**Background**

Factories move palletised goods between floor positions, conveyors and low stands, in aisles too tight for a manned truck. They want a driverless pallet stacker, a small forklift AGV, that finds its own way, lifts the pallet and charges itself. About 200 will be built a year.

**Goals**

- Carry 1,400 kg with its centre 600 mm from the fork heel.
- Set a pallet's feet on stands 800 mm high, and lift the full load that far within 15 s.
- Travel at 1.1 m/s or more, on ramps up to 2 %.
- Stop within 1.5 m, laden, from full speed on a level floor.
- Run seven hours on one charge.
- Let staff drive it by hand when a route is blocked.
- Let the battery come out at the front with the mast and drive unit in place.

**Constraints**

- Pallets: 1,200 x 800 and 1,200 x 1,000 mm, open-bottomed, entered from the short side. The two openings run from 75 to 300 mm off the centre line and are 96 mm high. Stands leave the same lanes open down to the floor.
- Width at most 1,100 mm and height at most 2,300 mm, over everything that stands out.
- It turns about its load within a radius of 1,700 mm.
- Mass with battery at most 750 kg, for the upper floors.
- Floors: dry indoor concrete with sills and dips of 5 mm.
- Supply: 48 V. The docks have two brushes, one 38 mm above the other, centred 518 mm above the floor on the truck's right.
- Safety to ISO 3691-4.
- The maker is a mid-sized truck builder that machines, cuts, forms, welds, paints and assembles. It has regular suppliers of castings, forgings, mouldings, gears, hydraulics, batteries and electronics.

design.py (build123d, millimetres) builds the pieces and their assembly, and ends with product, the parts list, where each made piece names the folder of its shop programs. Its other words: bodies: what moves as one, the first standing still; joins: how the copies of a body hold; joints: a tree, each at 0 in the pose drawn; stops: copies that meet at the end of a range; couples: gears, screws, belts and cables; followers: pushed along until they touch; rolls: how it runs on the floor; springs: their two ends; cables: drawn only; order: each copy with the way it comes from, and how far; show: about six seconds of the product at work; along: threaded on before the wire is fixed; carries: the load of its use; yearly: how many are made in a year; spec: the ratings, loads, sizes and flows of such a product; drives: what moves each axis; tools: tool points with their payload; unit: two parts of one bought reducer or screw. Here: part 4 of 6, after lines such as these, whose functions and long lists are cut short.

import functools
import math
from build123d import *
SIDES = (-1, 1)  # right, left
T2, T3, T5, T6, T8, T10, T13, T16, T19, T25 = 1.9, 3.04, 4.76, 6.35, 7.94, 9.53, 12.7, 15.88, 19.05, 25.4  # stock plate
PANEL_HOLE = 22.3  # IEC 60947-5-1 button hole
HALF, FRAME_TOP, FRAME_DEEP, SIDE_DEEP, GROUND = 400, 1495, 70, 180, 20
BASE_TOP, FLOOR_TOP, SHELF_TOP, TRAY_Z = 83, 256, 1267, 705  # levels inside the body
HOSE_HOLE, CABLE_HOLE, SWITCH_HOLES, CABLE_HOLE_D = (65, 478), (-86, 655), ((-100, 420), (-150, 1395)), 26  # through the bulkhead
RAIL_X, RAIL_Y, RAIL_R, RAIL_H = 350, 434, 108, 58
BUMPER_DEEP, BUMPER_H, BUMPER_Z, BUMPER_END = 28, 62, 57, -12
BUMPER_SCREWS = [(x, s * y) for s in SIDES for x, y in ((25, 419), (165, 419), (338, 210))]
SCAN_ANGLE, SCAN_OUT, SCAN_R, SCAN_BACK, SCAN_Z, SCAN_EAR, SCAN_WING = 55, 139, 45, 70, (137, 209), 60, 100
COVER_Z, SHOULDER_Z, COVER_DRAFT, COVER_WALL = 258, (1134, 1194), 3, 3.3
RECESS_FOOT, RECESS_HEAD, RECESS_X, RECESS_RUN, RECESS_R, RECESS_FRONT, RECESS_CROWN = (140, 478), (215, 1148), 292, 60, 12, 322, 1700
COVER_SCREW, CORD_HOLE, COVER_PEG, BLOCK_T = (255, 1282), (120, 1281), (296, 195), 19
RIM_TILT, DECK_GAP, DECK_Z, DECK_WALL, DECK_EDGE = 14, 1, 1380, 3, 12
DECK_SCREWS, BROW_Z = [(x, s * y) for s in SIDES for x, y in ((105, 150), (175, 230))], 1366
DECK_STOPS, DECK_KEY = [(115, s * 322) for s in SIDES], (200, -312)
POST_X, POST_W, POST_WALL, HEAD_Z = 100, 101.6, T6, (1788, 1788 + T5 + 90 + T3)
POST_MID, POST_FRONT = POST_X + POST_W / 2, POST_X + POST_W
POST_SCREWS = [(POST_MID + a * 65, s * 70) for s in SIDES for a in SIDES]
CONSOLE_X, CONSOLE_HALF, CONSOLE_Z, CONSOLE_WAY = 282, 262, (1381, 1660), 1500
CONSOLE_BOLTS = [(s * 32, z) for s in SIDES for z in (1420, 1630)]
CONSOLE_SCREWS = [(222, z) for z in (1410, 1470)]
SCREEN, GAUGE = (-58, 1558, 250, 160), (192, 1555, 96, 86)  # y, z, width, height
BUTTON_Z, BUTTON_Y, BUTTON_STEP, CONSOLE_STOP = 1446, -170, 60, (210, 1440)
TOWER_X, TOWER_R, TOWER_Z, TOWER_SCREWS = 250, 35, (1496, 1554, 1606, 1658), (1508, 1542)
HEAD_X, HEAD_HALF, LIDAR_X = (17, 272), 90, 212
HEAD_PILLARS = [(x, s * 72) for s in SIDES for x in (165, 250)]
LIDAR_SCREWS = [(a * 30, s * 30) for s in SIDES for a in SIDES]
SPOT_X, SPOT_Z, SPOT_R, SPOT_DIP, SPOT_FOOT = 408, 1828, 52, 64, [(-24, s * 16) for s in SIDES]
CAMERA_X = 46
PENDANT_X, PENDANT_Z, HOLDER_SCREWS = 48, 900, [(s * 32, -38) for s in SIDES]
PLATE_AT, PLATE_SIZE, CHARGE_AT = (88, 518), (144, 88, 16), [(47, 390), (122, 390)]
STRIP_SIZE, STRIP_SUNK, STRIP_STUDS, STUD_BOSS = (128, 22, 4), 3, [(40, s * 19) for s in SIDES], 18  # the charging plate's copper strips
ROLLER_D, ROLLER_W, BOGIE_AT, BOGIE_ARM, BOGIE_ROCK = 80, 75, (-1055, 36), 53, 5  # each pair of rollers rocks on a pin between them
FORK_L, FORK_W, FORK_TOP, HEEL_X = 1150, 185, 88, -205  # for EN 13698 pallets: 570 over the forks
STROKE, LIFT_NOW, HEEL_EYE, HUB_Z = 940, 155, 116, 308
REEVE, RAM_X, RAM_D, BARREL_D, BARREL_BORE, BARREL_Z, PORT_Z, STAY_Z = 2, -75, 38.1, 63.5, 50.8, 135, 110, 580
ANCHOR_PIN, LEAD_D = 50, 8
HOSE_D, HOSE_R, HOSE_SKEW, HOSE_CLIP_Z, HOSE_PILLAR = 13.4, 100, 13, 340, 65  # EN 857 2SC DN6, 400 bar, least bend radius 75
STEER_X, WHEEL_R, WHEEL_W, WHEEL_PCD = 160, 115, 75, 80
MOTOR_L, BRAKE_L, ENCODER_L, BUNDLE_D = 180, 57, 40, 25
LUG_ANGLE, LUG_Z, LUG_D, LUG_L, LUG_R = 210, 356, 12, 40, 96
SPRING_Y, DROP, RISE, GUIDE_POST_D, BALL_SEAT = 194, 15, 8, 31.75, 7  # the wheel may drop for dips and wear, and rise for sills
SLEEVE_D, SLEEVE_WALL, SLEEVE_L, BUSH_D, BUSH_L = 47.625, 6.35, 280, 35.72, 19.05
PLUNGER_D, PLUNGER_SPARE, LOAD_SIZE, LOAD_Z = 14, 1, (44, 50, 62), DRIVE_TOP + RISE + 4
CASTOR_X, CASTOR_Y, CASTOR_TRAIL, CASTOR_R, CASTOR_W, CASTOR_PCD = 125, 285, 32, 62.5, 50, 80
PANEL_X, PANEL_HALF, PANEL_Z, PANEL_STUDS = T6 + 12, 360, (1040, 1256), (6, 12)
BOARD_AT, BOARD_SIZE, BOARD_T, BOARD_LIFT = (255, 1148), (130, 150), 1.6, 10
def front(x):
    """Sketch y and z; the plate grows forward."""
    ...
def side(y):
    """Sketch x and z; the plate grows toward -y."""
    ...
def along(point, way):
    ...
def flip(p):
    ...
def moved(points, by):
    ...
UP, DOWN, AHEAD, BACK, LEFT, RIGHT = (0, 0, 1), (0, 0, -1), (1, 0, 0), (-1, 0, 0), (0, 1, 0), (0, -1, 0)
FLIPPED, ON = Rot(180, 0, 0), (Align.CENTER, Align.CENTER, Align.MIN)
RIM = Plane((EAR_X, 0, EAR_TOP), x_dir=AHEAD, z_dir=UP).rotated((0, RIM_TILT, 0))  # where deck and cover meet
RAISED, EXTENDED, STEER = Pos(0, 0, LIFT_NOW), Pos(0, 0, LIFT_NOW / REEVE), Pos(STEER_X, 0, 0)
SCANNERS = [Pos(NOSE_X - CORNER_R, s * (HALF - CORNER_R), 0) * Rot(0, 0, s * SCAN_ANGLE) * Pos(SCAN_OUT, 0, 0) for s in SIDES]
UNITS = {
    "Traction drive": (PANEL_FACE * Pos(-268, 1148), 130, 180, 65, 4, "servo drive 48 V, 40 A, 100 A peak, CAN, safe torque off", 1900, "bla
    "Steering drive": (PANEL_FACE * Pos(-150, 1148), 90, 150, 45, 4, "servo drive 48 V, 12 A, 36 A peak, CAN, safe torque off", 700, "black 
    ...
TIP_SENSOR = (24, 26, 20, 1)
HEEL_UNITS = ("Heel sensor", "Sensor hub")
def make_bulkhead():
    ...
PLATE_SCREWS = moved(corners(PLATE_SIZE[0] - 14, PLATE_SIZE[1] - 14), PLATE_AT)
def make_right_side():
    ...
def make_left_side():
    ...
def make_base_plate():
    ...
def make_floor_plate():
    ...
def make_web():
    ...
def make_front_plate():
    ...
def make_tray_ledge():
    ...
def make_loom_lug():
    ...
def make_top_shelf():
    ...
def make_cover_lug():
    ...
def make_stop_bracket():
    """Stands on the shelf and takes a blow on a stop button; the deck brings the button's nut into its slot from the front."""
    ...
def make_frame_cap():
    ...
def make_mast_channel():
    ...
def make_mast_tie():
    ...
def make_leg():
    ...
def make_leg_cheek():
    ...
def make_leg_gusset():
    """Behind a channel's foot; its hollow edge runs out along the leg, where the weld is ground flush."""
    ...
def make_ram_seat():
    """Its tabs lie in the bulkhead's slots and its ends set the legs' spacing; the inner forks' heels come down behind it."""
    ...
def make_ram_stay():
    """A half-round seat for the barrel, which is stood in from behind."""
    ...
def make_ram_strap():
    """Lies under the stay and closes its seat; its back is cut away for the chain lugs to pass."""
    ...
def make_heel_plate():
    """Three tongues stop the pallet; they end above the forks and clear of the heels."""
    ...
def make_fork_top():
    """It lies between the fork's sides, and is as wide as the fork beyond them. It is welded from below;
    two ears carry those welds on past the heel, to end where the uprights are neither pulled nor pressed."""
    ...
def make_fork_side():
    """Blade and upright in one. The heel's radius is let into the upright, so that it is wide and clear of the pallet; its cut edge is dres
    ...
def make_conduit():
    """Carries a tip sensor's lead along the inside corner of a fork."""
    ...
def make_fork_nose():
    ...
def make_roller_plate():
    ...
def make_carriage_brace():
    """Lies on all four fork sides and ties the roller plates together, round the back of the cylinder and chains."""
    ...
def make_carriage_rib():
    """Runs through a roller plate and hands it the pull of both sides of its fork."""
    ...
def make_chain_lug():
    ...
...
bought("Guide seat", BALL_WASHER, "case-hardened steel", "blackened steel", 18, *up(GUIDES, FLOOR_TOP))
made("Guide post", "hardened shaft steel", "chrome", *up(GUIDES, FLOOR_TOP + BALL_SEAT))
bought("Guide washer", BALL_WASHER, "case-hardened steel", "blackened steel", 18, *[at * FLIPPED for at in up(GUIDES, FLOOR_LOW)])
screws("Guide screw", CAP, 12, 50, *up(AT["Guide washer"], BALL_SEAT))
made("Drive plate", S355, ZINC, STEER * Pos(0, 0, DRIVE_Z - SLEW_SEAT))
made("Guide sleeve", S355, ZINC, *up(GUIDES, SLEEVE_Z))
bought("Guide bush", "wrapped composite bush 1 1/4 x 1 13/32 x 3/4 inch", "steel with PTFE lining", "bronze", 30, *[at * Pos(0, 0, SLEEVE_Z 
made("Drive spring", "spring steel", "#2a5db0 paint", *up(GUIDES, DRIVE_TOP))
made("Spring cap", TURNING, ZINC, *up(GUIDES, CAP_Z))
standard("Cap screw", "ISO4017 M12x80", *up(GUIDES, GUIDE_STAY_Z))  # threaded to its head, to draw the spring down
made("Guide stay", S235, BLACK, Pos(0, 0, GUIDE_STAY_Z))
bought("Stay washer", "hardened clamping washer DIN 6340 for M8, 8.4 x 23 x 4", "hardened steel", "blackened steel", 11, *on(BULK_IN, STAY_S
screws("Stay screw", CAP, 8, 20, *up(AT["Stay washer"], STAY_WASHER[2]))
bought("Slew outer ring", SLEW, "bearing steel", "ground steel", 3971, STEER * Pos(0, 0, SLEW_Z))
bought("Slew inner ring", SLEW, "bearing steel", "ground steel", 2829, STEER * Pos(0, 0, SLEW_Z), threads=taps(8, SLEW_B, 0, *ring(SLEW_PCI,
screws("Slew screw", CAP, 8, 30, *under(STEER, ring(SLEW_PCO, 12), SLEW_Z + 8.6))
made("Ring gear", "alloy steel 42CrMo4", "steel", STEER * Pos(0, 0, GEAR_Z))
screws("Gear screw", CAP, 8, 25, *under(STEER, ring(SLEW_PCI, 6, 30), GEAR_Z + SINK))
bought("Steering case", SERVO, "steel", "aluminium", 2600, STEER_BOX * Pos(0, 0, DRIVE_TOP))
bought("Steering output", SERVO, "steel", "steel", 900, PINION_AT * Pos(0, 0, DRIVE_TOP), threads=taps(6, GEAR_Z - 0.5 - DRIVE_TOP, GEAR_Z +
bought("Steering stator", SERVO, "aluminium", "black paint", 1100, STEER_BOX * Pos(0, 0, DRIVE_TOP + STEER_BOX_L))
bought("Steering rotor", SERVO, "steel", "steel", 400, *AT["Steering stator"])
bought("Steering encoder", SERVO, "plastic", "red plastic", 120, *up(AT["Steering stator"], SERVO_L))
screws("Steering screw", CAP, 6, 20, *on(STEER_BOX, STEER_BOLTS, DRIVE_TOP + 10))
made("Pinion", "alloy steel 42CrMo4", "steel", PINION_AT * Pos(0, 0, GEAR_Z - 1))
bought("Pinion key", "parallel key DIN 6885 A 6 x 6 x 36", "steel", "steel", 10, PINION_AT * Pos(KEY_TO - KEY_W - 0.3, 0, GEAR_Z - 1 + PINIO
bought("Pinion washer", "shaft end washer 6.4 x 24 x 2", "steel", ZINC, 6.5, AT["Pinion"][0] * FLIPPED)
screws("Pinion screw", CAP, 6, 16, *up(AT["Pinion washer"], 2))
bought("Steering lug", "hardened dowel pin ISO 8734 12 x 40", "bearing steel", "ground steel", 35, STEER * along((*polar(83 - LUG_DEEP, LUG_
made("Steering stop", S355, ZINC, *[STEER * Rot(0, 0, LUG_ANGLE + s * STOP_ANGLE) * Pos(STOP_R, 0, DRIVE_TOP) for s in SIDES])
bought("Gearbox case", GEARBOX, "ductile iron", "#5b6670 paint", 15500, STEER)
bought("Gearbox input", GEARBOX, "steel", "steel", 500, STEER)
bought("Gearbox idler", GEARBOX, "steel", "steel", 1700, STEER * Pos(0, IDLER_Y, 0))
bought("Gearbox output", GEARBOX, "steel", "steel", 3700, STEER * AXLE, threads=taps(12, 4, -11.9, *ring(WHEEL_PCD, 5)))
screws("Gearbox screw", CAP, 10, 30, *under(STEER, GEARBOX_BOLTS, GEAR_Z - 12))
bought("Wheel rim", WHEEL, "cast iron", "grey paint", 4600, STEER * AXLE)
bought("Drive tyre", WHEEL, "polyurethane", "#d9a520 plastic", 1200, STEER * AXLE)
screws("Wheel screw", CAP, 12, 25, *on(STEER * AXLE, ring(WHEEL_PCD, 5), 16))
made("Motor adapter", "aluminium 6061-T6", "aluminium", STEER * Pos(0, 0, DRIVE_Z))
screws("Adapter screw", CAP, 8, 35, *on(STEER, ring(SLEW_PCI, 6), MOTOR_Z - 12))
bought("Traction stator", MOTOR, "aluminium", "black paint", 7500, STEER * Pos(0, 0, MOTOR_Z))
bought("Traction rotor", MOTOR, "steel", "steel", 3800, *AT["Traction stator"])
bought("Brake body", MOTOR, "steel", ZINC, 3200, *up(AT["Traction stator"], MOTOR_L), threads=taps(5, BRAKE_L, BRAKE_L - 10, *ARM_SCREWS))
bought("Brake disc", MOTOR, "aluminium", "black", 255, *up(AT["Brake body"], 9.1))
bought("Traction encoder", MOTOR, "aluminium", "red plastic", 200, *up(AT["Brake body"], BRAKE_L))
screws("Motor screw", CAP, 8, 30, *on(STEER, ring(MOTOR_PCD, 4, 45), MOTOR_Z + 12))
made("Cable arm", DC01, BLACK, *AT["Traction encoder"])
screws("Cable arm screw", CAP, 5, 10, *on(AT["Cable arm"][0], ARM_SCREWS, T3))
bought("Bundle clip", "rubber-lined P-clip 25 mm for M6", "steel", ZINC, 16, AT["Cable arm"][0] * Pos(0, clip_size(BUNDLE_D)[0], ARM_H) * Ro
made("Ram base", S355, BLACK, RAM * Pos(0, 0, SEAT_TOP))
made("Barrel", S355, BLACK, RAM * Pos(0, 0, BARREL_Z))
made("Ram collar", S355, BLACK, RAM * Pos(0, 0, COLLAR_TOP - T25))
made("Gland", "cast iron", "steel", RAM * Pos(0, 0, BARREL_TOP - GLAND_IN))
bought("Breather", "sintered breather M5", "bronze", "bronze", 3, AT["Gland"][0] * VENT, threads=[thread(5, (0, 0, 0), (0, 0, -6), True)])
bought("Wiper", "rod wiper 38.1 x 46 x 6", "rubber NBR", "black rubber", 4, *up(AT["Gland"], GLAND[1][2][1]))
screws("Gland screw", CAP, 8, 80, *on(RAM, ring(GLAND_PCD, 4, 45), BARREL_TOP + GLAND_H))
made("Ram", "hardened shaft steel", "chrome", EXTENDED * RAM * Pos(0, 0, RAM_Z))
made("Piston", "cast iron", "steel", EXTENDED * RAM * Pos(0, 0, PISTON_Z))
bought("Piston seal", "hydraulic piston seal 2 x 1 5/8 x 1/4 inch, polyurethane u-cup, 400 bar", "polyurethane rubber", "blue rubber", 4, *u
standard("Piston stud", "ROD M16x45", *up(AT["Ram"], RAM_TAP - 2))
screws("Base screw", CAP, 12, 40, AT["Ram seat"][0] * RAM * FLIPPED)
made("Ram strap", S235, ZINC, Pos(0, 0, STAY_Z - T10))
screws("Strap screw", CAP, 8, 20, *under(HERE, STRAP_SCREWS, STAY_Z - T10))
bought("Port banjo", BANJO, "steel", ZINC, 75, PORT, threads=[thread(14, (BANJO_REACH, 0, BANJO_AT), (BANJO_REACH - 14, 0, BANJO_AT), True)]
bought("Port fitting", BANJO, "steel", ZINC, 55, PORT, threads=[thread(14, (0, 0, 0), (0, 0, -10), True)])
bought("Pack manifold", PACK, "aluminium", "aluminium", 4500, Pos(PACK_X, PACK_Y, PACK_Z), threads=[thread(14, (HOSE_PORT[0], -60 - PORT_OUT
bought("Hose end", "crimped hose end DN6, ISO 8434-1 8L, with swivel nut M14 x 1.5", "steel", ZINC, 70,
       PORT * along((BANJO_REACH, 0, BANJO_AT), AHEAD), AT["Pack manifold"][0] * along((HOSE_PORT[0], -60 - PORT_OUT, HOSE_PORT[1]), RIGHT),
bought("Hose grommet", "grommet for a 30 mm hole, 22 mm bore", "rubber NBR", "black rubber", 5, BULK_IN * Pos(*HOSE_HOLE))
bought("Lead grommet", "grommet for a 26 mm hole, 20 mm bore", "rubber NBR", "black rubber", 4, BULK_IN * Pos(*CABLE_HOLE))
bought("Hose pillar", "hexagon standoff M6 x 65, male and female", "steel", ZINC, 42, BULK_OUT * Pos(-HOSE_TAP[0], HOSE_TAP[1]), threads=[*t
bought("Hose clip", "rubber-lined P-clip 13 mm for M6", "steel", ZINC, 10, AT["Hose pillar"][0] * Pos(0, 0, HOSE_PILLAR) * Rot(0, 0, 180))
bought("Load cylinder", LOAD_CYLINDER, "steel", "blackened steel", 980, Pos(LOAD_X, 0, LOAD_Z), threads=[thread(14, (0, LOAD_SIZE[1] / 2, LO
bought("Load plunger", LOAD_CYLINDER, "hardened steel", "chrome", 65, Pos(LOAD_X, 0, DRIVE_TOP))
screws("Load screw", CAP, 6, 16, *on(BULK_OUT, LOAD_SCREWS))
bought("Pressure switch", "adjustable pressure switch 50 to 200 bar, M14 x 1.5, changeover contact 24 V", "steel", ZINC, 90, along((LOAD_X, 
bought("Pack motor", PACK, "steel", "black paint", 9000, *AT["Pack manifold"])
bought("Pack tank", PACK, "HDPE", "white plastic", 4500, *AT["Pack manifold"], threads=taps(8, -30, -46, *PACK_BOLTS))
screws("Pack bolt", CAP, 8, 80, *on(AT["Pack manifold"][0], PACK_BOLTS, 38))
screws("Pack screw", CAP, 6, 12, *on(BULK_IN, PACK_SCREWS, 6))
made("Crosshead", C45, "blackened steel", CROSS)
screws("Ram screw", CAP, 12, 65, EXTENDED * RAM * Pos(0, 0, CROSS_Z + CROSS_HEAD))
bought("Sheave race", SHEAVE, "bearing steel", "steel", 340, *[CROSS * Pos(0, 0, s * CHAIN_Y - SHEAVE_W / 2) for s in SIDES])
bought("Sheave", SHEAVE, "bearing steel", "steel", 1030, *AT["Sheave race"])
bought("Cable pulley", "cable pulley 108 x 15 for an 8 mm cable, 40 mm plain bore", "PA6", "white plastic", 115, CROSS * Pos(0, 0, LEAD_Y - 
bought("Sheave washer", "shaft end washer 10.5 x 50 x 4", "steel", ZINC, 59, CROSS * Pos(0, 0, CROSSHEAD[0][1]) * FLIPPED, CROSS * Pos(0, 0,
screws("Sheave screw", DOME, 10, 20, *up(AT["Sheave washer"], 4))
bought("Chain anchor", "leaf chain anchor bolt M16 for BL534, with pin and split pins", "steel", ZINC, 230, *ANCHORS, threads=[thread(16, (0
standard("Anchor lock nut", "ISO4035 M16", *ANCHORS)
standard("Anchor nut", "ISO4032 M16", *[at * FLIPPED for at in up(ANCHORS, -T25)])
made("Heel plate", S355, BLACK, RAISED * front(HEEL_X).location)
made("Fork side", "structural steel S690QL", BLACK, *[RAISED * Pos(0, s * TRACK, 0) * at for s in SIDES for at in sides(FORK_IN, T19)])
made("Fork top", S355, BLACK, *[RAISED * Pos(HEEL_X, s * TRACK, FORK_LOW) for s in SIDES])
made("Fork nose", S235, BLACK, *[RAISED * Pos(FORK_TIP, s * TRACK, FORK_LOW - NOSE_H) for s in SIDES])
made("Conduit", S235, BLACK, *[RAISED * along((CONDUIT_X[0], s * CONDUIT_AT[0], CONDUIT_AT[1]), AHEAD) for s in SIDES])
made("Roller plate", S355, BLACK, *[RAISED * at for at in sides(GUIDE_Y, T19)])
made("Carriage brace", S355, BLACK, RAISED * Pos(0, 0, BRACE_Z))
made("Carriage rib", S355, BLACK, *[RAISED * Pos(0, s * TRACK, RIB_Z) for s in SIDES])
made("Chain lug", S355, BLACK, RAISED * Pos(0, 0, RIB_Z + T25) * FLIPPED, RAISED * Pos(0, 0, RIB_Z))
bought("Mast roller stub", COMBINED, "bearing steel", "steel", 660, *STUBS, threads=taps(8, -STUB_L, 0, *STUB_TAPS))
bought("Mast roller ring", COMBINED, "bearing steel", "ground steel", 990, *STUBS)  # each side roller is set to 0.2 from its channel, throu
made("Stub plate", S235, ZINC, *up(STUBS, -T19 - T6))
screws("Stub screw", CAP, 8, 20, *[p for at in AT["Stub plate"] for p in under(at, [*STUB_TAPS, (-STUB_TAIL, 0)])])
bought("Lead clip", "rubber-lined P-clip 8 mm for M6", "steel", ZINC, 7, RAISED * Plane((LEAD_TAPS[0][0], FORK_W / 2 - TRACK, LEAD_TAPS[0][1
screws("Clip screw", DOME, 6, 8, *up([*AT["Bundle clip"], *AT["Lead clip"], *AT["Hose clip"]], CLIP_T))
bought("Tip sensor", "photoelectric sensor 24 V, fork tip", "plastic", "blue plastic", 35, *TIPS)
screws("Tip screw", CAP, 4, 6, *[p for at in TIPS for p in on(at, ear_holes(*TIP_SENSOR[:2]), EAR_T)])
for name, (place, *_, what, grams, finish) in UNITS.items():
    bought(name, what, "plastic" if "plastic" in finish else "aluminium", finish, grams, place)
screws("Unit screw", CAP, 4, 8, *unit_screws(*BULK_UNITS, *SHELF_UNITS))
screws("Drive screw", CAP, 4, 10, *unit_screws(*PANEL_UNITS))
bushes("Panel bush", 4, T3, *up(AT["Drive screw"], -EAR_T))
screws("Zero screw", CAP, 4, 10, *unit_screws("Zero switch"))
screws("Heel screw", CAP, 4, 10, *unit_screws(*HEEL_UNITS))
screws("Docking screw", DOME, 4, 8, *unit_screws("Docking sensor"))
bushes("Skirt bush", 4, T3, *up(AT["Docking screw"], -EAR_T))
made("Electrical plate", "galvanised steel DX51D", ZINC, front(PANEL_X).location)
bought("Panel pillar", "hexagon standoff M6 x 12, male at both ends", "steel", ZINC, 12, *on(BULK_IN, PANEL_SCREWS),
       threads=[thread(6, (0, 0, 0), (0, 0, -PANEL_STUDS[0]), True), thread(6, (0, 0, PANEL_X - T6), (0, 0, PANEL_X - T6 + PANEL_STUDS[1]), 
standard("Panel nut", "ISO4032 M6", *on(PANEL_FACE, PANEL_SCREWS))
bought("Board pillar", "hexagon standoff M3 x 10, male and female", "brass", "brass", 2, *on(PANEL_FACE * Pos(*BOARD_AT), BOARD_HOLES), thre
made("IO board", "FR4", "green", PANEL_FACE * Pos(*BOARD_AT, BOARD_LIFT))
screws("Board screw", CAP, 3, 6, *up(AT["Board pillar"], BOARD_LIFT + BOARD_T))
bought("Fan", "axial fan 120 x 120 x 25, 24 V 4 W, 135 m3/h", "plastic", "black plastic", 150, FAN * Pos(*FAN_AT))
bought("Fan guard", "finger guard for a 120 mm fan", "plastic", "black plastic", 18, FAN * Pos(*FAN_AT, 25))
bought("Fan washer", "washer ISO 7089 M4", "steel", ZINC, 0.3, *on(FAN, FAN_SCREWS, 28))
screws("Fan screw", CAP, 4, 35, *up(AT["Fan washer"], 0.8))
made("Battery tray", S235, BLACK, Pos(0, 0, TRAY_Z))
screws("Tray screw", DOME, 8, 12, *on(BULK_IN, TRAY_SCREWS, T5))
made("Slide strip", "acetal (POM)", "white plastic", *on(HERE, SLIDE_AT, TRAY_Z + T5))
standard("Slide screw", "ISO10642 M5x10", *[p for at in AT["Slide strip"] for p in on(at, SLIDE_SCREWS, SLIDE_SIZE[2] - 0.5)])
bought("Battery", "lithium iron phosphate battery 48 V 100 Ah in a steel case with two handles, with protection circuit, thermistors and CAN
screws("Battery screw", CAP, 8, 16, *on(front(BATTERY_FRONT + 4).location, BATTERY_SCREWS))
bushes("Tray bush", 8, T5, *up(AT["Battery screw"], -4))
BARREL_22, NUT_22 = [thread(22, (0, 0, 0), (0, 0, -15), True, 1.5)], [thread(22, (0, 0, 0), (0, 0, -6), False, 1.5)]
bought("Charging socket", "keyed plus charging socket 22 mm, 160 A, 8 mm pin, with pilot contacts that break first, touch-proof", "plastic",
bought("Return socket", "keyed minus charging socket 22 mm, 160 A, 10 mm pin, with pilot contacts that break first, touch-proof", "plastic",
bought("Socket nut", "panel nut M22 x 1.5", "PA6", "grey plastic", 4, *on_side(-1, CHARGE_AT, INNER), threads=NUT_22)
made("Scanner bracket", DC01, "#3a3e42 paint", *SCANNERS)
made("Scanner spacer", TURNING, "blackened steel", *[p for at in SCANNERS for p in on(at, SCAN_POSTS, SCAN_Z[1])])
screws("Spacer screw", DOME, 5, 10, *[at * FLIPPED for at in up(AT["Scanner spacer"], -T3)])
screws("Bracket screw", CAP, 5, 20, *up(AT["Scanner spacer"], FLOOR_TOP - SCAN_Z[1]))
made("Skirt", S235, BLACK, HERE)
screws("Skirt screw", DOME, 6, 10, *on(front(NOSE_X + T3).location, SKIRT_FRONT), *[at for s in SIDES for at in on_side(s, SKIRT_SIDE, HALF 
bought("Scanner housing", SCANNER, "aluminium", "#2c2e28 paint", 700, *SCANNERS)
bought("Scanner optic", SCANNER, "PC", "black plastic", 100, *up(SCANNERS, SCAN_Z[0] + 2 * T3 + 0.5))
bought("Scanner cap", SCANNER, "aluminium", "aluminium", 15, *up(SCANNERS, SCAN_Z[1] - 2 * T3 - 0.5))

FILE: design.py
screws("Scanner screw", CAP, 5, 12, *[at * along((4 - SCAN_BACK, s * SCAN_EAR, SCAN_MID), AHEAD) for at in SCANNERS for s in SIDES])
bushes("Bracket bush", 5, T3, *up(AT["Scanner screw"], -4))
made("Bumper ledge", S235, "#3a3e42 paint", Pos(0, 0, BASE_TOP))

made("Bumper rail", S235, "#3a3e42 paint", Pos(0, 0, BASE_TOP + T3 - RAIL_H))
bought("Safety edge", "self-adhesive safety edge 28 x 62 with 8k2 end resistor", "rubber EPDM", "black rubber", 1500, Pos(0, 0, BUMPER_Z))
screws("Bumper screw", DOME, 6, 12, *on(HERE, BUMPER_SCREWS, BASE_TOP + T3), finish=ZINC)

# Cover and deck
STOP = "emergency stop switch, one-piece body for a 22 mm hole, 40 mm mushroom, two NC contacts"
CONSOLE_FACE = front(CONSOLE_X).location
STOP_SEATS = [*on(HERE, DECK_STOPS, DECK_Z), *on(CONSOLE_FACE, [CONSOLE_STOP])]
made("Cover", "ABS", "#c4946a paint", HERE)
made("Inset", "ABS", "#3b3b40 plastic", Pos(RECESS_FRONT + 0.05, 0, 0))
made("Cover block", "ABS", "black plastic", Pos(*COVER_PEG, FLOOR_TOP))
made("Cover block right", "ABS", "black plastic", Pos(*flip(COVER_PEG), FLOOR_TOP))
screws("Cover peg", CAP, 8, 12, *AT["Cover block right"], *AT["Cover block"])
washers("Cover washer", 6, *up([at for _, at in COVER_HOLES[:2]], 0.05))
screws("Cover screw", DOME, 6, 12, *up(AT["Cover washer"], WASHERS[6][2]), finish=ZINC)
bought("Cord grommet", "strain relief grommet for a 14 mm hole and a 6 mm cord", "rubber", "black rubber", 1.5, COVER_HOLES[2][1])
made("Deck", "ABS", "#202326 plastic", RIM.location)
DECK_PILLAR_L = DECK_Z - DECK_WALL - SHELF_TOP
bought("Deck pillar", "hexagon standoff M6 x 110, male and female", "steel", ZINC, 70, *on(HERE, DECK_SCREWS, SHELF_TOP), threads=[*taps(6, DECK_PILLAR_L, DECK_PILLAR_L - 15), thread(6, (0, 0, 0), (0, 0, -8), True)])
washers("Deck washer", 6, *on(HERE, DECK_SCREWS, DECK_Z), BROW * Pos(0, 0, 0.05))
screws("Deck screw", DOME, 6, 16, *up(AT["Deck washer"], WASHERS[6][2]), finish=ZINC)
bought("Stop legend", "yellow emergency stop legend disc 60 mm", "PVC", "yellow plastic", 3, *STOP_SEATS)
bought("Stop body", STOP, "PA6", "black plastic", 42, *up(STOP_SEATS, 1), threads=BARREL_22)
bought("Stop head", STOP, "PA6", "red plastic", 14, *up(STOP_SEATS, 1))
bought("Key switch", "key switch, one-piece body for a 22 mm hole, on and off", "zinc", "chrome", 60, Pos(*DECK_KEY, DECK_Z), threads=BARREL_22)
bought("Deck nut", "panel nut M22 x 1.5", "PA6", "grey plastic", 4, *on(HERE, [*DECK_STOPS, DECK_KEY], DECK_Z - DECK_WALL), threads=NUT_22)

# Post and head
HEAD_PILLAR_L = HEAD_Z[1] - T3 - HEAD_Z[0] - T5
LIDAR, SPOT, CAMERA = "navigation lidar 24 V 20 W, 360 degrees, Ethernet", "blue spot lamp 24 V 10 W", "obstacle camera 24 V 5 W, Ethernet"
made("Post", S235, BLACK, Pos(POST_MID, 0, POST_Z))
made("Post foot", S235, BLACK, Pos(POST_MID, 0, SHELF_TOP))
made("Head floor", S235, BLACK, Pos(0, 0, HEAD_Z[0]))
screws("Post screw", CAP, 6, 16, *on(HERE, POST_SCREWS, POST_Z))
bought("Head pillar", "hexagon standoff M6 x 90, tapped both ends", "steel", ZINC, 55, *on(HERE, HEAD_PILLARS, HEAD_Z[0] + T5), threads=[*taps(6, 0, 15), *taps(6, HEAD_PILLAR_L, HEAD_PILLAR_L - 15)])
screws("Pillar screw", DOME, 6, 16, *under(HERE, HEAD_PILLARS, HEAD_Z[0]))
made("Head hood", DC01, BLACK, HOOD)
bought("Lamp grommet", "grommet for a 9 mm hole and a 4 mm lead", "rubber", "black rubber", 0.7, along((HEAD_X[1], 0, SPOT_Z), AHEAD))
made("Lidar plate", "aluminium 6061-T6", "black anodised aluminium", Pos(LIDAR_X, 0, HEAD_Z[1]))
screws("Head screw", DOME, 6, 20, *on(HERE, HEAD_PILLARS, HEAD_Z[1] + T6))
bought("Lidar body", LIDAR, "aluminium", "#3f86d0 paint", 1800, *up(AT["Lidar plate"], T6), threads=taps(6, 0, 12, *LIDAR_SCREWS))
bought("Lidar head", LIDAR, "plastic", "#2b2e36 plastic", 600, *up(AT["Lidar body"], 98))
screws("Lidar screw", DOME, 6, 16, *under(AT["Lidar plate"][0], LIDAR_SCREWS))
made("Lamp arm", DC01, BLACK, *[Pos(HEAD_X[1], s * (SPOT_R + T3), SPOT_Z) * Rot(90 - 90 * s, 0, 0) for s in SIDES])
screws("Arm screw", CAP, 5, 10, *on(front(HEAD_X[1] + T3).location, SPOT_TAPS), finish=ZINC)
bushes("Hood bush", 5, T3, *up(AT["Arm screw"], -T3))
bought("Spot body", SPOT, "aluminium", "black paint", 520, Pos(SPOT_X, 0, SPOT_Z) * Rot(0, 90 + SPOT_DIP, 0), threads=[thread(8, (0, s * SPOT_R, 0), (0, s * (SPOT_R - 14), 0)) for s in SIDES])
bought("Spot lens", SPOT, "PC", "#4048ff plastic", 40, *AT["Spot body"])
screws("Spot screw", CAP, 8, 12, *[at for s in SIDES for at in on_side(s, [(SPOT_X, SPOT_Z)], SPOT_R + T3)], finish=ZINC)
bought("Camera", CAMERA, "aluminium", "#c9cbc8 paint", 400, Pos(CAMERA_X, 0, HEAD_Z[0]), threads=taps(5, 0, -10, *moved(CAMERA_SCREWS, (-CAMERA_X, 0))))
bought("Camera window", CAMERA, "PC", "black plastic", 5, *[Plane((CAMERA_X, s * 30, HEAD_Z[0] - 43), AHEAD, (0, s, 0)).location for s in SIDES])
screws("Camera screw", CAP, 5, 12, *on(HERE, CAMERA_SCREWS, HEAD_Z[0] + T5))

# Console
TOWER = "signal tower 70 mm, 24 V 4 W, amber and green, side mounting"
TOWERS = [Pos(TOWER_X, s * (CONSOLE_HALF + TOWER_R + 2), 0) * Rot(0, 0, 90 - 90 * s) for s in SIDES]
made("Console back", DC01, BLACK, HERE)
screws("Console bolt", CAP, 6, 10, *on(front(POST_FRONT + T3).location, CONSOLE_BOLTS))
made("Console shell", DC01, BLACK, CONSOLE)
screws("Console screw", DOME, 4, 8, *[at for s in SIDES for at in on_side(s, CONSOLE_SCREWS, CONSOLE_HALF)])
bushes("Console bush", 4, T3, *up(AT["Console screw"], -T2 - 0.1))
for name, what, grams, finish, (y, z, w, h) in (("Screen", "touch screen 10 inch, 24 V 10 W, Ethernet", 900, "#b9bcc4 plastic", SCREEN), ("Gauge", "battery gauge 24 V 1 W, CAN", 160, "#66767f plastic", GAUGE)):
    bought(name, what, "plastic", finish, grams, CONSOLE_FACE * Pos(y, z), threads=taps(3, 0, 7, *bezel_screws(0, 0, w, h)))
    bought(name + " glass", what, "glass", "#56686c plastic", grams // 10, CONSOLE_FACE * Pos(y, z, 7))
screws("Bezel screw", CAP, 3, 6, *under(CONSOLE_FACE, bezel_screws(*SCREEN) + bezel_screws(*GAUGE), -T2))
for colour, finish, at in zip(("blue", "green", "amber"), ("#39b8ff plastic", "#2fe0b0 plastic", "#ffc22e plastic"), BUTTONS):
    bought(f"{colour.title()} lamp", f"{colour} LED indicator for a 22 mm hole, 24 V", "plastic", finish, 20, CONSOLE_FACE * Pos(*at), threads=BARREL_22)
bought("Push button", "push button, one-piece body for a 22 mm hole, one NO contact", "stainless steel", "#55585e paint", 35, *on(CONSOLE_FACE, BUTTONS[3:]), threads=BARREL_22)
bought("Button nut", "panel nut M22 x 1.5", "PA6", "grey plastic", 4, *on(CONSOLE_FACE, [*BUTTONS, CONSOLE_STOP], -T2), threads=NUT_22)
bought("Tower base", TOWER, "plastic", "black plastic", 140, *TOWERS, threads=[thread(4, (0, -TOWER_R - 2, z), (0, 8 - TOWER_R, z)) for z in TOWER_SCREWS])
bought("Tower green", TOWER, "PC", "#35e0a0 plastic", 60, *up(TOWERS, TOWER_Z[1]))
bought("Tower amber", TOWER, "PC", "#ffae2a plastic", 60, *up(TOWERS, TOWER_Z[2]))
bought("Tower cap", TOWER, "plastic", "black plastic", 15, *up(TOWERS, TOWER_Z[3]))
screws("Tower screw", CAP, 4, 8, *[along((TOWER_X, s * (CONSOLE_HALF - T2), z), (0, -s, 0)) for s in SIDES for z in TOWER_SCREWS])

# On the right side, and the load
PENDANT = "hand pendant 24 V with four keys and a coiled cord"
BRUSH_PLATE = "two-pole charging contact plate for a dock's brushes, 60 V 100 A, M8 studs"
bought("Charging plate", BRUSH_PLATE, "PA6", "#2f8a55 plastic", 210, side(-HALF).location * Pos(*PLATE_AT))
bought("Charging strip", BRUSH_PLATE, "copper", "tin", 115, *on(AT["Charging plate"][0], [(0, v) for _, v in STRIP_STUDS], PLATE_SIZE[2] - STRIP_SUNK),
       threads=[thread(8, *[(STRIP_STUDS[0][0], 0, STRIP_SUNK - PLATE_SIZE[2] - z) for z in (STUD_SLEEVE - 3, STUD_L)], True)])
standard("Stud nut", "ISO4032 M8", *[at * FLIPPED for at in on(AT["Charging plate"][0], STRIP_STUDS, -STUD_SLEEVE)])
screws("Plate screw", CAP, 4, 16, *on_side(-1, PLATE_SCREWS, HALF + PLATE_SIZE[2] - PLATE_SINK))
made("Pendant holder", DC01, BLACK, Pos(PENDANT_X, -HALF, PENDANT_Z))
screws("Holder screw", DOME, 6, 10, *on_side(-1, moved(HOLDER_SCREWS, (PENDANT_X, PENDANT_Z)), HALF + T3))
bought("Pendant", PENDANT, "ABS", "#f0b030 plastic", 480, *AT["Pendant holder"])
bought("Pendant key", PENDANT, "rubber", "#3a2622 plastic", 4, *on(AT["Pendant"][0] * PENDANT_FACE, PENDANT_KEYS, -3))
bought("Pallet", "nine-foot plastic pallet 1200 x 1000", "HDPE", "#24409a plastic", 9000, RAISED * Pos(PALLET_X, 0, FORK_TOP), prop=True)

if __name__ == "__main__":
    assembly = Compound(children=[
        *copies("Bulkhead", make_bulkhead()),  # Bulkhead
        *copies("Right side", make_right_side()),  # Right side
        *copies("Left side", make_left_side()),  # Left side
        *copies("Base plate", make_base_plate()),  # Base plate
        *copies("Floor plate", make_floor_plate()),  # Floor plate
        *copies("Web", make_web()),  # Web
        *copies("Front plate", make_front_plate()),  # Front plate
        *copies("Tray ledge", make_tray_ledge()),  # Tray ledge
        *copies("Top shelf", make_top_shelf()),  # Top shelf
        *copies("Cover lug", make_cover_lug()),  # Cover lug
        *copies("Deck lug", make_deck_lug()),  # Deck lug
        *copies("Stop bracket", make_stop_bracket()),  # Stop bracket
        *copies("Loom lug", make_loom_lug()),  # Loom lug
        *copies("Frame cap", make_frame_cap()),  # Frame cap
        *copies("Mast channel", make_mast_channel()),  # Mast channel
        *copies("Mast pin", make_plain_pin(8, 20)),  # Mast pin
        *copies("Leg", make_leg()),  # Leg
        *copies("Leg cheek", make_leg_cheek()),  # Leg cheek
        *copies("Leg gusset", make_leg_gusset()),  # Leg gusset
        *copies("Ram seat", make_ram_seat()),  # Ram seat
        *copies("Ram stay", make_ram_stay()),  # Ram stay
        *copies("Mast tie", make_mast_tie()),  # Mast tie
        *copies("Tie screw", make_screw(*SCREWS["Tie screw"])),  # Tie screw
        *copies("Roller core", make_roller_core()),  # Roller core
        *copies("Roller tyre", make_tyre(ROLLER_D, 60, ROLLER_W)),  # Roller tyre
        *copies("Roller bearing inner", make_inner_ring(20, 47, 14)),  # Roller bearing inner
        *copies("Roller bearing outer", make_outer_ring(20, 47, 14)),  # Roller bearing outer
        *copies("Roller spacer", make_tube(28, 20.1, SPACER_L)),  # Roller spacer
        *copies("Roller axle", make_roller_axle()),  # Roller axle
        *copies("Rocker", make_rocker()),  # Rocker
        *copies("Rocker bush", make_tube(ROCKER_BUSH[0] + 0.06, *ROCKER_BUSH[1:])),  # Rocker bush
        *copies("Bogie pin", make_bogie_pin()),  # Bogie pin
        *copies("Bogie stop", make_screw(*SCREWS["Bogie stop"])),  # Bogie stop
        *copies("Axle washer", make_tube(*WASHERS[8])),  # Axle washer
        *copies("Axle screw", make_screw(*SCREWS["Axle screw"])),  # Axle screw
        *copies("Castor housing", make_castor_housing()),  # Castor housing
        *copies("Swivel bearing inner", make_inner_ring(25, 52, 15)),  # Swivel bearing inner
        *copies("Swivel bearing outer", make_outer_ring(25, 52, 15)),  # Swivel bearing outer
        *copies("Kingpin", make_kingpin()),  # Kingpin
        *copies("Kingpin washer", make_tube(*WASHERS[10])),  # Kingpin washer
        *copies("Kingpin screw", make_screw(*SCREWS["Kingpin screw"])),  # Kingpin screw

        *copies("Castor crown", make_castor_crown()),  # Castor crown
        *copies("Castor cheek", make_castor_cheek()),  # Castor cheek
        *copies("Crown screw", make_screw(*SCREWS["Crown screw"])),  # Crown screw
        *copies("Castor centre", make_castor_centre()),  # Castor centre
        *copies("Castor tyre", make_tyre(2 * CASTOR_R, 2 * CASTOR_R - 20, CASTOR_W)),  # Castor tyre
        *copies("Castor bearings", make_castor_bearings()),  # Castor bearings
        *copies("Castor axle", make_castor_axle()),  # Castor axle
        *copies("Castor washer", make_tube(*WASHERS[8])),  # Castor washer
        *copies("Castor axle screw", make_screw(*SCREWS["Castor axle screw"])),  # Castor axle screw
        *copies("Castor shim", make_castor_shim()),  # Castor shim
        *copies("Castor screw", make_bolt(8, 30, 13, 5.3)),  # Castor screw
        *copies("Guide seat", make_tube(24, 13, BALL_SEAT)),  # Guide seat
        *copies("Guide post", make_guide_post()),  # Guide post
        *copies("Guide washer", make_tube(24, 13, BALL_SEAT)),  # Guide washer
        *copies("Guide screw", make_screw(*SCREWS["Guide screw"])),  # Guide screw
        *copies("Drive plate", make_drive_plate()),  # Drive plate
        *copies("Guide sleeve", make_guide_sleeve()),  # Guide sleeve
        *copies("Guide bush", make_tube(BUSH_D + 0.06, GUIDE_POST_D + 0.07, BUSH_L)),  # Guide bush
        *copies("Drive spring", make_drive_spring()),  # Drive spring
        *copies("Spring cap", make_spring_cap()),  # Spring cap
        *copies("Cap screw", make_bolt(12, 80, 18, 7.5)),  # Cap screw
        *copies("Guide stay", make_guide_stay()),  # Guide stay
        *copies("Stay washer", make_tube(*STAY_WASHER)),  # Stay washer
        *copies("Stay screw", make_screw(*SCREWS["Stay screw"])),  # Stay screw
        *copies("Slew outer ring", make_slew_outer_ring()),  # Slew outer ring
        *copies("Slew inner ring", make_slew_inner_ring()),  # Slew inner ring
        *copies("Slew screw", make_screw(*SCREWS["Slew screw"])),  # Slew screw
        *copies("Ring gear", make_ring_gear()),  # Ring gear
        *copies("Gear screw", make_screw(*SCREWS["Gear screw"])),  # Gear screw
        *copies("Steering case", make_steering_case()),  # Steering case
        *copies("Steering output", make_steering_output()),  # Steering output
        *copies("Steering stator", make_steering_stator()),  # Steering stator
        *copies("Steering rotor", make_steering_rotor()),  # Steering rotor
        *copies("Steering encoder", make_encoder(56, 32)),  # Steering encoder
        *copies("Steering screw", make_screw(*SCREWS["Steering screw"])),  # Steering screw
        *copies("Pinion", make_pinion()),  # Pinion
        *copies("Pinion key", make_key()),  # Pinion key
        *copies("Pinion washer", make_tube(24, 6.4, 2)),  # Pinion washer
        *copies("Pinion screw", make_screw(*SCREWS["Pinion screw"])),  # Pinion screw
        *copies("Steering lug", make_dowel(LUG_PIN, LUG_L)),  # Steering lug
        *copies("Steering stop", make_steering_stop()),  # Steering stop
        *copies("Gearbox case", make_gearbox_case()),  # Gearbox case
        *copies("Gearbox input", make_gearbox_input()),  # Gearbox input
        *copies("Gearbox idler", make_gearbox_idler()),  # Gearbox idler
        *copies("Gearbox output", make_gearbox_output()),  # Gearbox output
        *copies("Gearbox screw", make_screw(*SCREWS["Gearbox screw"])),  # Gearbox screw
        *copies("Wheel rim", make_wheel_rim()),  # Wheel rim
        *copies("Drive tyre", make_tyre(2 * WHEEL_R, 190, WHEEL_W)),  # Drive tyre
        *copies("Wheel screw", make_screw(*SCREWS["Wheel screw"])),  # Wheel screw
        *copies("Motor adapter", make_motor_adapter()),  # Motor adapter
        *copies("Adapter screw", make_screw(*SCREWS["Adapter screw"])),  # Adapter screw
        *copies("Traction stator", make_traction_stator()),  # Traction stator
        *copies("Traction rotor", make_traction_rotor()),  # Traction rotor
        *copies("Brake body", make_brake_body()),  # Brake body
        *copies("Brake disc", make_tube(96, MOTOR_SHAFT, 9)),  # Brake disc
        *copies("Traction encoder", make_encoder(58, ENCODER_L)),  # Traction encoder
        *copies("Motor screw", make_screw(*SCREWS["Motor screw"])),  # Motor screw
        *copies("Cable arm", make_cable_arm()),  # Cable arm
        *copies("Cable arm screw", make_screw(*SCREWS["Cable arm screw"])),  # Cable arm screw
        *copies("Bundle clip", make_p_clip(BUNDLE_D)),  # Bundle clip
        *copies("Ram base", make_ram_base()),  # Ram base
        *copies("Barrel", make_barrel()),  # Barrel
        *copies("Ram collar", make_ram_collar()),  # Ram collar
        *copies("Gland", make_gland()),  # Gland
        *copies("Breather", make_breather()),  # Breather
        *copies("Wiper", make_tube(46, RAM_D - 0.2, 6)),  # Wiper
        *copies("Gland screw", make_screw(*SCREWS["Gland screw"])),  # Gland screw
        *copies("Ram", make_ram()),  # Ram
        *copies("Piston", make_piston()),  # Piston
        *copies("Piston seal", make_tube(BARREL_BORE + 1.4, SEAL_GROOVE[0], 6.35)),  # Piston seal
        *copies("Piston stud", make_stud(16, 45)),  # Piston stud
        *copies("Base screw", make_screw(*SCREWS["Base screw"])),  # Base screw
        *copies("Ram strap", make_ram_strap()),  # Ram strap
        *copies("Strap screw", make_screw(*SCREWS["Strap screw"])),  # Strap screw
        *copies("Port banjo", make_port_banjo()),  # Port banjo
        *copies("Port fitting", make_port_fitting()),  # Port fitting
        *copies("Hose end", make_hose_end()),  # Hose end
        *copies("Hose grommet", make_grommet(30, 22, T6)),  # Hose grommet
        *copies("Lead grommet", make_grommet(CABLE_HOLE_D, 20, T6)),  # Lead grommet
        *copies("Hose pillar", make_standoff(6, 10, HOSE_PILLAR, 6)),  # Hose pillar
        *copies("Hose clip", make_p_clip(HOSE_D)),  # Hose clip
        *copies("Load cylinder", make_load_cylinder()),  # Load cylinder
        *copies("Load plunger", make_load_plunger()),  # Load plunger
        *copies("Load screw", make_screw(*SCREWS["Load screw"])),  # Load screw
        *copies("Pressure switch", make_pressure_switch()),  # Pressure switch
        *copies("Pack manifold", make_pack_manifold()),  # Pack manifold
        *copies("Pack motor", make_pack_motor()),  # Pack motor
        *copies("Pack tank", make_pack_tank()),  # Pack tank
        *copies("Pack bolt", make_screw(*SCREWS["Pack bolt"])),  # Pack bolt
        *copies("Pack screw", make_screw(*SCREWS["Pack screw"])),  # Pack screw
        *copies("Crosshead", make_crosshead()),  # Crosshead
        *copies("Ram screw", make_screw(*SCREWS["Ram screw"])),  # Ram screw
        *copies("Sheave race", make_sheave_race()),  # Sheave race
        *copies("Sheave", make_sheave()),  # Sheave
        *copies("Cable pulley", make_cable_pulley()),  # Cable pulley
        *copies("Sheave washer", make_tube(50, 10.5, 4)),  # Sheave washer
        *copies("Sheave screw", make_screw(*SCREWS["Sheave screw"])),  # Sheave screw
        *copies("Chain anchor", make_chain_anchor()),  # Chain anchor
        *copies("Anchor lock nut", make_nut(16, 24, 8)),  # Anchor lock nut
        *copies("Anchor nut", make_nut(16, 24, 14.8)),  # Anchor nut
        *copies("Heel plate", make_heel_plate()),  # Heel plate
        *copies("Fork side", make_fork_side()),  # Fork side
        *copies("Fork top", make_fork_top()),  # Fork top
        *copies("Fork nose", make_fork_nose()),  # Fork nose
        *copies("Conduit", make_conduit()),  # Conduit
        *copies("Roller plate", make_roller_plate()),  # Roller plate
        *copies("Carriage brace", make_carriage_brace()),  # Carriage brace
        *copies("Carriage rib", make_carriage_rib()),  # Carriage rib
        *copies("Chain lug", make_chain_lug()),  # Chain lug
        *copies("Mast roller stub", make_mast_roller_stub()),  # Mast roller stub
        *copies("Mast roller ring", make_mast_roller_ring()),  # Mast roller ring
        *copies("Stub plate", make_stub_plate()),  # Stub plate
        *copies("Stub screw", make_screw(*SCREWS["Stub screw"])),  # Stub screw
        *copies("Lead clip", make_p_clip(LEAD_D)),  # Lead clip
        *copies("Clip screw", make_screw(*SCREWS["Clip screw"])),  # Clip screw
        *copies("Tip sensor", make_unit(*TIP_SENSOR)),  # Tip sensor
        *copies("Tip screw", make_screw(*SCREWS["Tip screw"])),  # Tip screw
        *copies("Traction drive", make_unit(*UNITS["Traction drive"][1:5])),  # Traction drive
        *copies("Steering drive", make_unit(*UNITS["Steering drive"][1:5])),  # Steering drive
        *copies("Vehicle controller", make_unit(*UNITS["Vehicle controller"][1:5])),  # Vehicle controller
        *copies("Control fuses", make_unit(*UNITS["Control fuses"][1:5])),  # Control fuses
        *copies("Safety controller", make_unit(*UNITS["Safety controller"][1:5])),  # Safety controller
        *copies("Ethernet switch", make_unit(*UNITS["Ethernet switch"][1:5])),  # Ethernet switch
        *copies("Main fuse", make_unit(*UNITS["Main fuse"][1:5])),  # Main fuse
        *copies("Main contactor", make_unit(*UNITS["Main contactor"][1:5])),  # Main contactor
        *copies("Charge contactor", make_unit(*UNITS["Charge contactor"][1:5])),  # Charge contactor
        *copies("Precharge relay", make_unit(*UNITS["Precharge relay"][1:5])),  # Precharge relay
        *copies("Branch fuses", make_unit(*UNITS["Branch fuses"][1:5])),  # Branch fuses
        *copies("Converter", make_unit(*UNITS["Converter"][1:5])),  # Converter
        *copies("Wireless client", make_unit(*UNITS["Wireless client"][1:5])),  # Wireless client
        *copies("Sounder", make_unit(*UNITS["Sounder"][1:5])),  # Sounder
        *copies("Height encoder", make_unit(*UNITS["Height encoder"][1:5])),  # Height encoder
        *copies("Lower limit switch", make_unit(*UNITS["Lower limit switch"][1:5])),  # Lower limit switch
        *copies("Upper limit switch", make_unit(*UNITS["Upper limit switch"][1:5])),  # Upper limit switch
        *copies("Zero switch", make_unit(*UNITS["Zero switch"][1:5])),  # Zero switch
        *copies("Heel sensor", make_unit(*UNITS["Heel sensor"][1:5])),  # Heel sensor
        *copies("Sensor hub", make_unit(*UNITS["Sensor hub"][1:5])),  # Sensor hub
        *copies("Docking sensor", make_unit(*UNITS["Docking sensor"][1:5])),  # Docking sensor
        *copies("Unit screw", make_screw(*SCREWS["Unit screw"])),  # Unit screw
        *copies("Drive screw", make_screw(*SCREWS["Drive screw"])),  # Drive screw
        *copies("Panel bush", make_rivet_bush(4, T3)),  # Panel bush
        *copies("Zero screw", make_screw(*SCREWS["Zero screw"])),  # Zero screw
        *copies("Heel screw", make_screw(*SCREWS["Heel screw"])),  # Heel screw
        *copies("Docking screw", make_screw(*SCREWS["Docking screw"])),  # Docking screw
        *copies("Skirt bush", make_rivet_bush(4, T3)),  # Skirt bush
        *copies("Electrical plate", make_electrical_plate()),  # Electrical plate
        *copies("Panel pillar", make_stud_pillar(6, 10, PANEL_X - T6, PANEL_STUDS)),  # Panel pillar
        *copies("Panel nut", make_nut(6, 10, 5.2)),  # Panel nut
        *copies("Board pillar", make_standoff(3, 5.5, BOARD_LIFT, 6)),  # Board pillar
        *copies("IO board", make_io_board()),  # IO board
        *copies("Board screw", make_screw(*SCREWS["Board screw"])),  # Board screw
        *copies("Fan", make_fan()),  # Fan
        *copies("Fan guard", make_fan_guard()),  # Fan guard
        *copies("Fan washer", make_tube(9, 4.3, 0.8)),  # Fan washer
        *copies("Fan screw", make_screw(*SCREWS["Fan screw"])),  # Fan screw
        *copies("Battery tray", make_battery_tray()),  # Battery tray
        *copies("Tray screw", make_screw(*SCREWS["Tray screw"])),  # Tray screw
        *copies("Slide strip", make_slide_strip()),  # Slide strip
        *copies("Slide screw", make_sunk_screw()),  # Slide screw
        *copies("Battery", make_battery()),  # Battery
        *copies("Battery screw", make_screw(*SCREWS["Battery screw"])),  # Battery screw
        *copies("Tray bush", make_rivet_bush(8, T5)),  # Tray bush
        *copies("Charging socket", make_socket(8)),  # Charging socket
        *copies("Return socket", make_socket(10)),  # Return socket
        *copies("Socket nut", make_panel_nut()),  # Socket nut
        *copies("Scanner bracket", make_scanner_bracket()),  # Scanner bracket
        *copies("Scanner spacer", make_scanner_spacer()),  # Scanner spacer
        *copies("Spacer screw", make_screw(*SCREWS["Spacer screw"])),  # Spacer screw
        *copies("Bracket screw", make_screw(*SCREWS["Bracket screw"])),  # Bracket screw
        *copies("Skirt", make_skirt()),  # Skirt
        *copies("Skirt screw", make_screw(*SCREWS["Skirt screw"])),  # Skirt screw
        *copies("Scanner housing", make_scanner_housing()),  # Scanner housing
        *copies("Scanner optic", make_scanner_optic()),  # Scanner optic
        *copies("Scanner cap", make_tube(2 * SCAN_R - 6, 44, 1.5)),  # Scanner cap
        *copies("Scanner screw", make_screw(*SCREWS["Scanner screw"])),  # Scanner screw
        *copies("Bracket bush", make_rivet_bush(5, T3)),  # Bracket bush
        *copies("Bumper ledge", make_bumper_ledge()),  # Bumper ledge
        *copies("Bumper rail", make_bumper_rail()),  # Bumper rail
        *copies("Safety edge", make_safety_edge()),  # Safety edge
        *copies("Bumper screw", make_screw(*SCREWS["Bumper screw"])),  # Bumper screw
        *copies("Cover", make_cover()),  # Cover
        *copies("Inset", make_inset()),  # Inset
        *copies("Cover block", make_cover_block()),  # Cover block
        *copies("Cover block right", make_cover_block_right()),  # Cover block right
        *copies("Cover peg", make_screw(*SCREWS["Cover peg"])),  # Cover peg
        *copies("Cover washer", make_tube(*WASHERS[6])),  # Cover washer
        *copies("Cover screw", make_screw(*SCREWS["Cover screw"])),  # Cover screw
        *copies("Cord grommet", make_grommet(14, 6, COVER_WALL)),  # Cord grommet
        *copies("Deck", make_deck()),  # Deck
        *copies("Deck pillar", make_standoff(6, 10, DECK_Z - DECK_WALL - SHELF_TOP, 8)),  # Deck pillar
        *copies("Deck washer", make_tube(*WASHERS[6])),  # Deck washer
        *copies("Deck screw", make_screw(*SCREWS["Deck screw"])),  # Deck screw
        *copies("Stop legend", make_tube(60, PANEL_HOLE, 1)),  # Stop legend
        *copies("Stop body", make_stop_body()),  # Stop body
        *copies("Stop head", make_stop_head()),  # Stop head
        *copies("Key switch", make_key_switch()),  # Key switch
        *copies("Deck nut", make_panel_nut()),  # Deck nut
        *copies("Post", make_post()),  # Post
        *copies("Post foot", make_post_foot()),  # Post foot
        *copies("Head floor", make_head_floor()),  # Head floor
        *copies("Post screw", make_screw(*SCREWS["Post screw"])),  # Post screw
        *copies("Head pillar", make_standoff(6, 10, HEAD_PILLAR_L, 0)),  # Head pillar
        *copies("Pillar screw", make_screw(*SCREWS["Pillar screw"])),  # Pillar screw
        *copies("Head hood", make_head_hood()),  # Head hood
        *copies("Lamp grommet", make_grommet(9, 4, T3)),  # Lamp grommet
        *copies("Lidar plate", make_lidar_plate()),  # Lidar plate
        *copies("Head screw", make_screw(*SCREWS["Head screw"])),  # Head screw
        *copies("Lidar body", make_lidar_body()),  # Lidar body
        *copies("Lidar head", make_lidar_head()),  # Lidar head
        *copies("Lidar screw", make_screw(*SCREWS["Lidar screw"])),  # Lidar screw
        *copies("Lamp arm", make_lamp_arm()),  # Lamp arm
        *copies("Arm screw", make_screw(*SCREWS["Arm screw"])),  # Arm screw
        *copies("Hood bush", make_rivet_bush(5, T3)),  # Hood bush
        *copies("Spot body", make_spot_body()),  # Spot body
        *copies("Spot lens", make_spot_lens()),  # Spot lens
        *copies("Spot screw", make_screw(*SCREWS["Spot screw"])),  # Spot screw
        *copies("Camera", make_camera()),  # Camera
        *copies("Camera window", make_pane(58, 38, 2)),  # Camera window
        *copies("Camera screw", make_screw(*SCREWS["Camera screw"])),  # Camera screw
        *copies("Console back", make_console_back()),  # Console back
        *copies("Console bolt", make_screw(*SCREWS["Console bolt"])),  # Console bolt
        *copies("Console shell", make_console_shell()),  # Console shell
        *copies("Console screw", make_screw(*SCREWS["Console screw"])),  # Console screw
        *copies("Console bush", make_rivet_bush(4, T3)),  # Console bush
        *copies("Screen", make_display(*SCREEN[2:])),  # Screen
        *copies("Screen glass", make_pane(SCREEN[2] - 2 * BEZEL - 2.4, SCREEN[3] - 2 * BEZEL - 2.4, 1.5)),  # Screen glass
        *copies("Gauge", make_display(*GAUGE[2:])),  # Gauge
        *copies("Gauge glass", make_pane(GAUGE[2] - 2 * BEZEL - 2.4, GAUGE[3] - 2 * BEZEL - 2.4, 1.5)),  # Gauge glass
        *copies("Bezel screw", make_screw(*SCREWS["Bezel screw"])),  # Bezel screw
        *copies("Blue lamp", make_button(13)),  # Blue lamp
        *copies("Green lamp", make_button(13)),  # Green lamp
        *copies("Amber lamp", make_button(13)),  # Amber lamp
        *copies("Push button", make_button(13)),  # Push button
        *copies("Button nut", make_panel_nut()),  # Button nut
        *copies("Tower base", make_tower_base()),  # Tower base
        *copies("Tower green", make_tower_tier(TOWER_Z[2] - TOWER_Z[1])),  # Tower green
        *copies("Tower amber", make_tower_tier(TOWER_Z[3] - TOWER_Z[2])),  # Tower amber
        *copies("Tower cap", make_tower_tier(7)),  # Tower cap
        *copies("Tower screw", make_screw(*SCREWS["Tower screw"])),  # Tower screw
        *copies("Charging plate", make_charging_plate()),  # Charging plate
        *copies("Charging strip", make_charging_strip()),  # Charging strip
        *copies("Stud nut", make_nut(8, 13, 6.8)),  # Stud nut
        *copies("Plate screw", make_screw(*SCREWS["Plate screw"])),  # Plate screw
        *copies("Pendant holder", make_pendant_holder()),  # Pendant holder
        *copies("Holder screw", make_screw(*SCREWS["Holder screw"])),  # Holder screw
        *copies("Pendant", make_pendant()),  # Pendant
        *copies("Pendant key", make_dowel(24, 6)),  # Pendant key
        *copies("Pallet", make_pallet()),  # Pallet
    ])

# ---------------------------------------------------------------- how it moves and goes together
def each(*names):
    return [f"{name}-{k + 1}" for name in names for k in range(len(AT[name]))]


def share(k, of, *names):
    """The copies that belong to the k-th of several like assemblies."""
    return [copy for name in names for n in [len(AT[name]) // of] for copy in each(name)[k * n:(k + 1) * n]]


def place_of(copy):
    name, _, number = copy.rpartition("-")
    return AT[name][int(number) - 1]


def point(place):
    return [round(v, 3) for v in place.position]


def axis(place):
    return tuple(round(v, 5) + 0.0 for v in place.z_axis.direction)


def put(what, way=None, travel=60):
    """One step; what is a piece's name, a group's, or a list of copies."""
    items = what if isinstance(what, list) else [what] if what[0] == "@" else each(what)
    return {"put": items, "from": list(way), "travel": travel} if way else {"put": items}


def drive_in(*what, sign=1, travel=None):
    """Steps for screws, washers, pins and units: each comes in along its own axis."""
    steps = []
    for item in what:
        ways = {}
        for copy in each(item) if isinstance(item, str) else item:
            ways.setdefault(tuple(sign * v + 0.0 for v in axis(place_of(copy))), []).append(copy)
        for way, items in ways.items():
            name = items[0].rpartition("-")[0]
            steps.append(put(items, way, travel or (SCREWS[name][2] + 2 if name in SCREWS else 20)))
    return steps


def group(name, *steps):
    return {"group": name, "steps": list(steps)}


def pairs(a, b, how):
    """Joins each copy of a to the copy of b that it belongs to."""
    a, b = each(a), each(b)
    return [[copy, b[k * len(b) // len(a)], how] for k, copy in enumerate(a)]


def hinge(name, parent, place, way=None, **more):
    return {"name": name, "type": "hinge", "on": parent, "moves": name, "at": point(place), "axis": list(way or axis(place)), **more}


CARRIAGE = ("Heel plate", "Fork side", "Fork top", "Fork nose", "Conduit", "Roller plate", "Carriage brace", "Carriage rib", "Chain lug")
ANCHOR_SET = ("Chain anchor", "Anchor lock nut", "Anchor nut")
BODIES = {
    "chassis": each("Bulkhead"),
    "suspension": each("Drive plate", "Guide sleeve", "Guide bush", "Slew outer ring", "Slew screw", "Steering case", "Steering stator", "Steering encoder", "Steering screw", "Steering stop", "Zero switch", "Zero screw"),
    "steering": each("Slew inner ring", "Ring gear", "Gear screw", "Gearbox case", "Gearbox screw", "Motor adapter", "Adapter screw", "Steering lug", "Traction stator", "Brake body", "Traction encoder", "Motor screw", "Cable arm", "Cable arm screw")
                + ["Bundle clip-1", "Clip screw-1"],
    "load plunger": each("Load plunger"),
    "pinion": each("Steering output", "Pinion", "Pinion key", "Pinion washer", "Pinion screw"),
    "steering rotor": each("Steering rotor"),
    "traction": each("Gearbox output", "Wheel rim", "Drive tyre", "Wheel screw"),
    "idler": each("Gearbox idler"),
    "traction rotor": each("Gearbox input", "Traction rotor", "Brake disc"),
    "lift": each(*CARRIAGE, "Mast roller stub", "Stub plate", "Stub screw", "Tip sensor", "Tip screw", *HEEL_UNITS, "Heel screw") + share(1, 2, *ANCHOR_SET) + ["Lead clip-1", "Clip screw-3"],
    "ram": each("Ram", "Piston", "Piston seal", "Piston stud", "Crosshead", "Ram screw", "Sheave race", "Sheave washer", "Sheave screw"),
    **{f"sheave {k + 1}": share(k, 2, "Sheave") for k in range(2)},
    "cable pulley": each("Cable pulley"),
    "pallet": each("Pallet"),
    **{f"mast roller {k + 1}": share(k, 4, "Mast roller ring") for k in range(4)},
    **{f"bogie {k + 1}": share(k, 2, "Rocker", "Rocker bush", "Roller axle", "Roller spacer", "Roller bearing inner") for k in range(2)},
    **{f"load roller {k + 1}": share(k, 4, "Roller core", "Roller tyre", "Roller bearing outer") for k in range(4)},
    **{f"swivel {k + 1}": share(k, 2, "Kingpin", "Swivel bearing inner", "Kingpin washer", "Kingpin screw", "Castor crown", "Castor cheek", "Crown screw", "Castor axle", "Castor bearings", "Castor washer", "Castor axle screw") for k in range(2)},
    **{f"castor wheel {k + 1}": share(k, 2, "Castor centre", "Castor tyre") for k in range(2)},
}
SET_DOWN, LIFT_RANGE = PALLET_FOOT - FORK_TOP, [-LIFT_NOW, STROKE - LIFT_NOW]
RAM_RANGE, PLUNGER_RANGE = [end / REEVE for end in LIFT_RANGE], [-DROP - PLUNGER_SPARE, RISE + PLUNGER_SPARE]
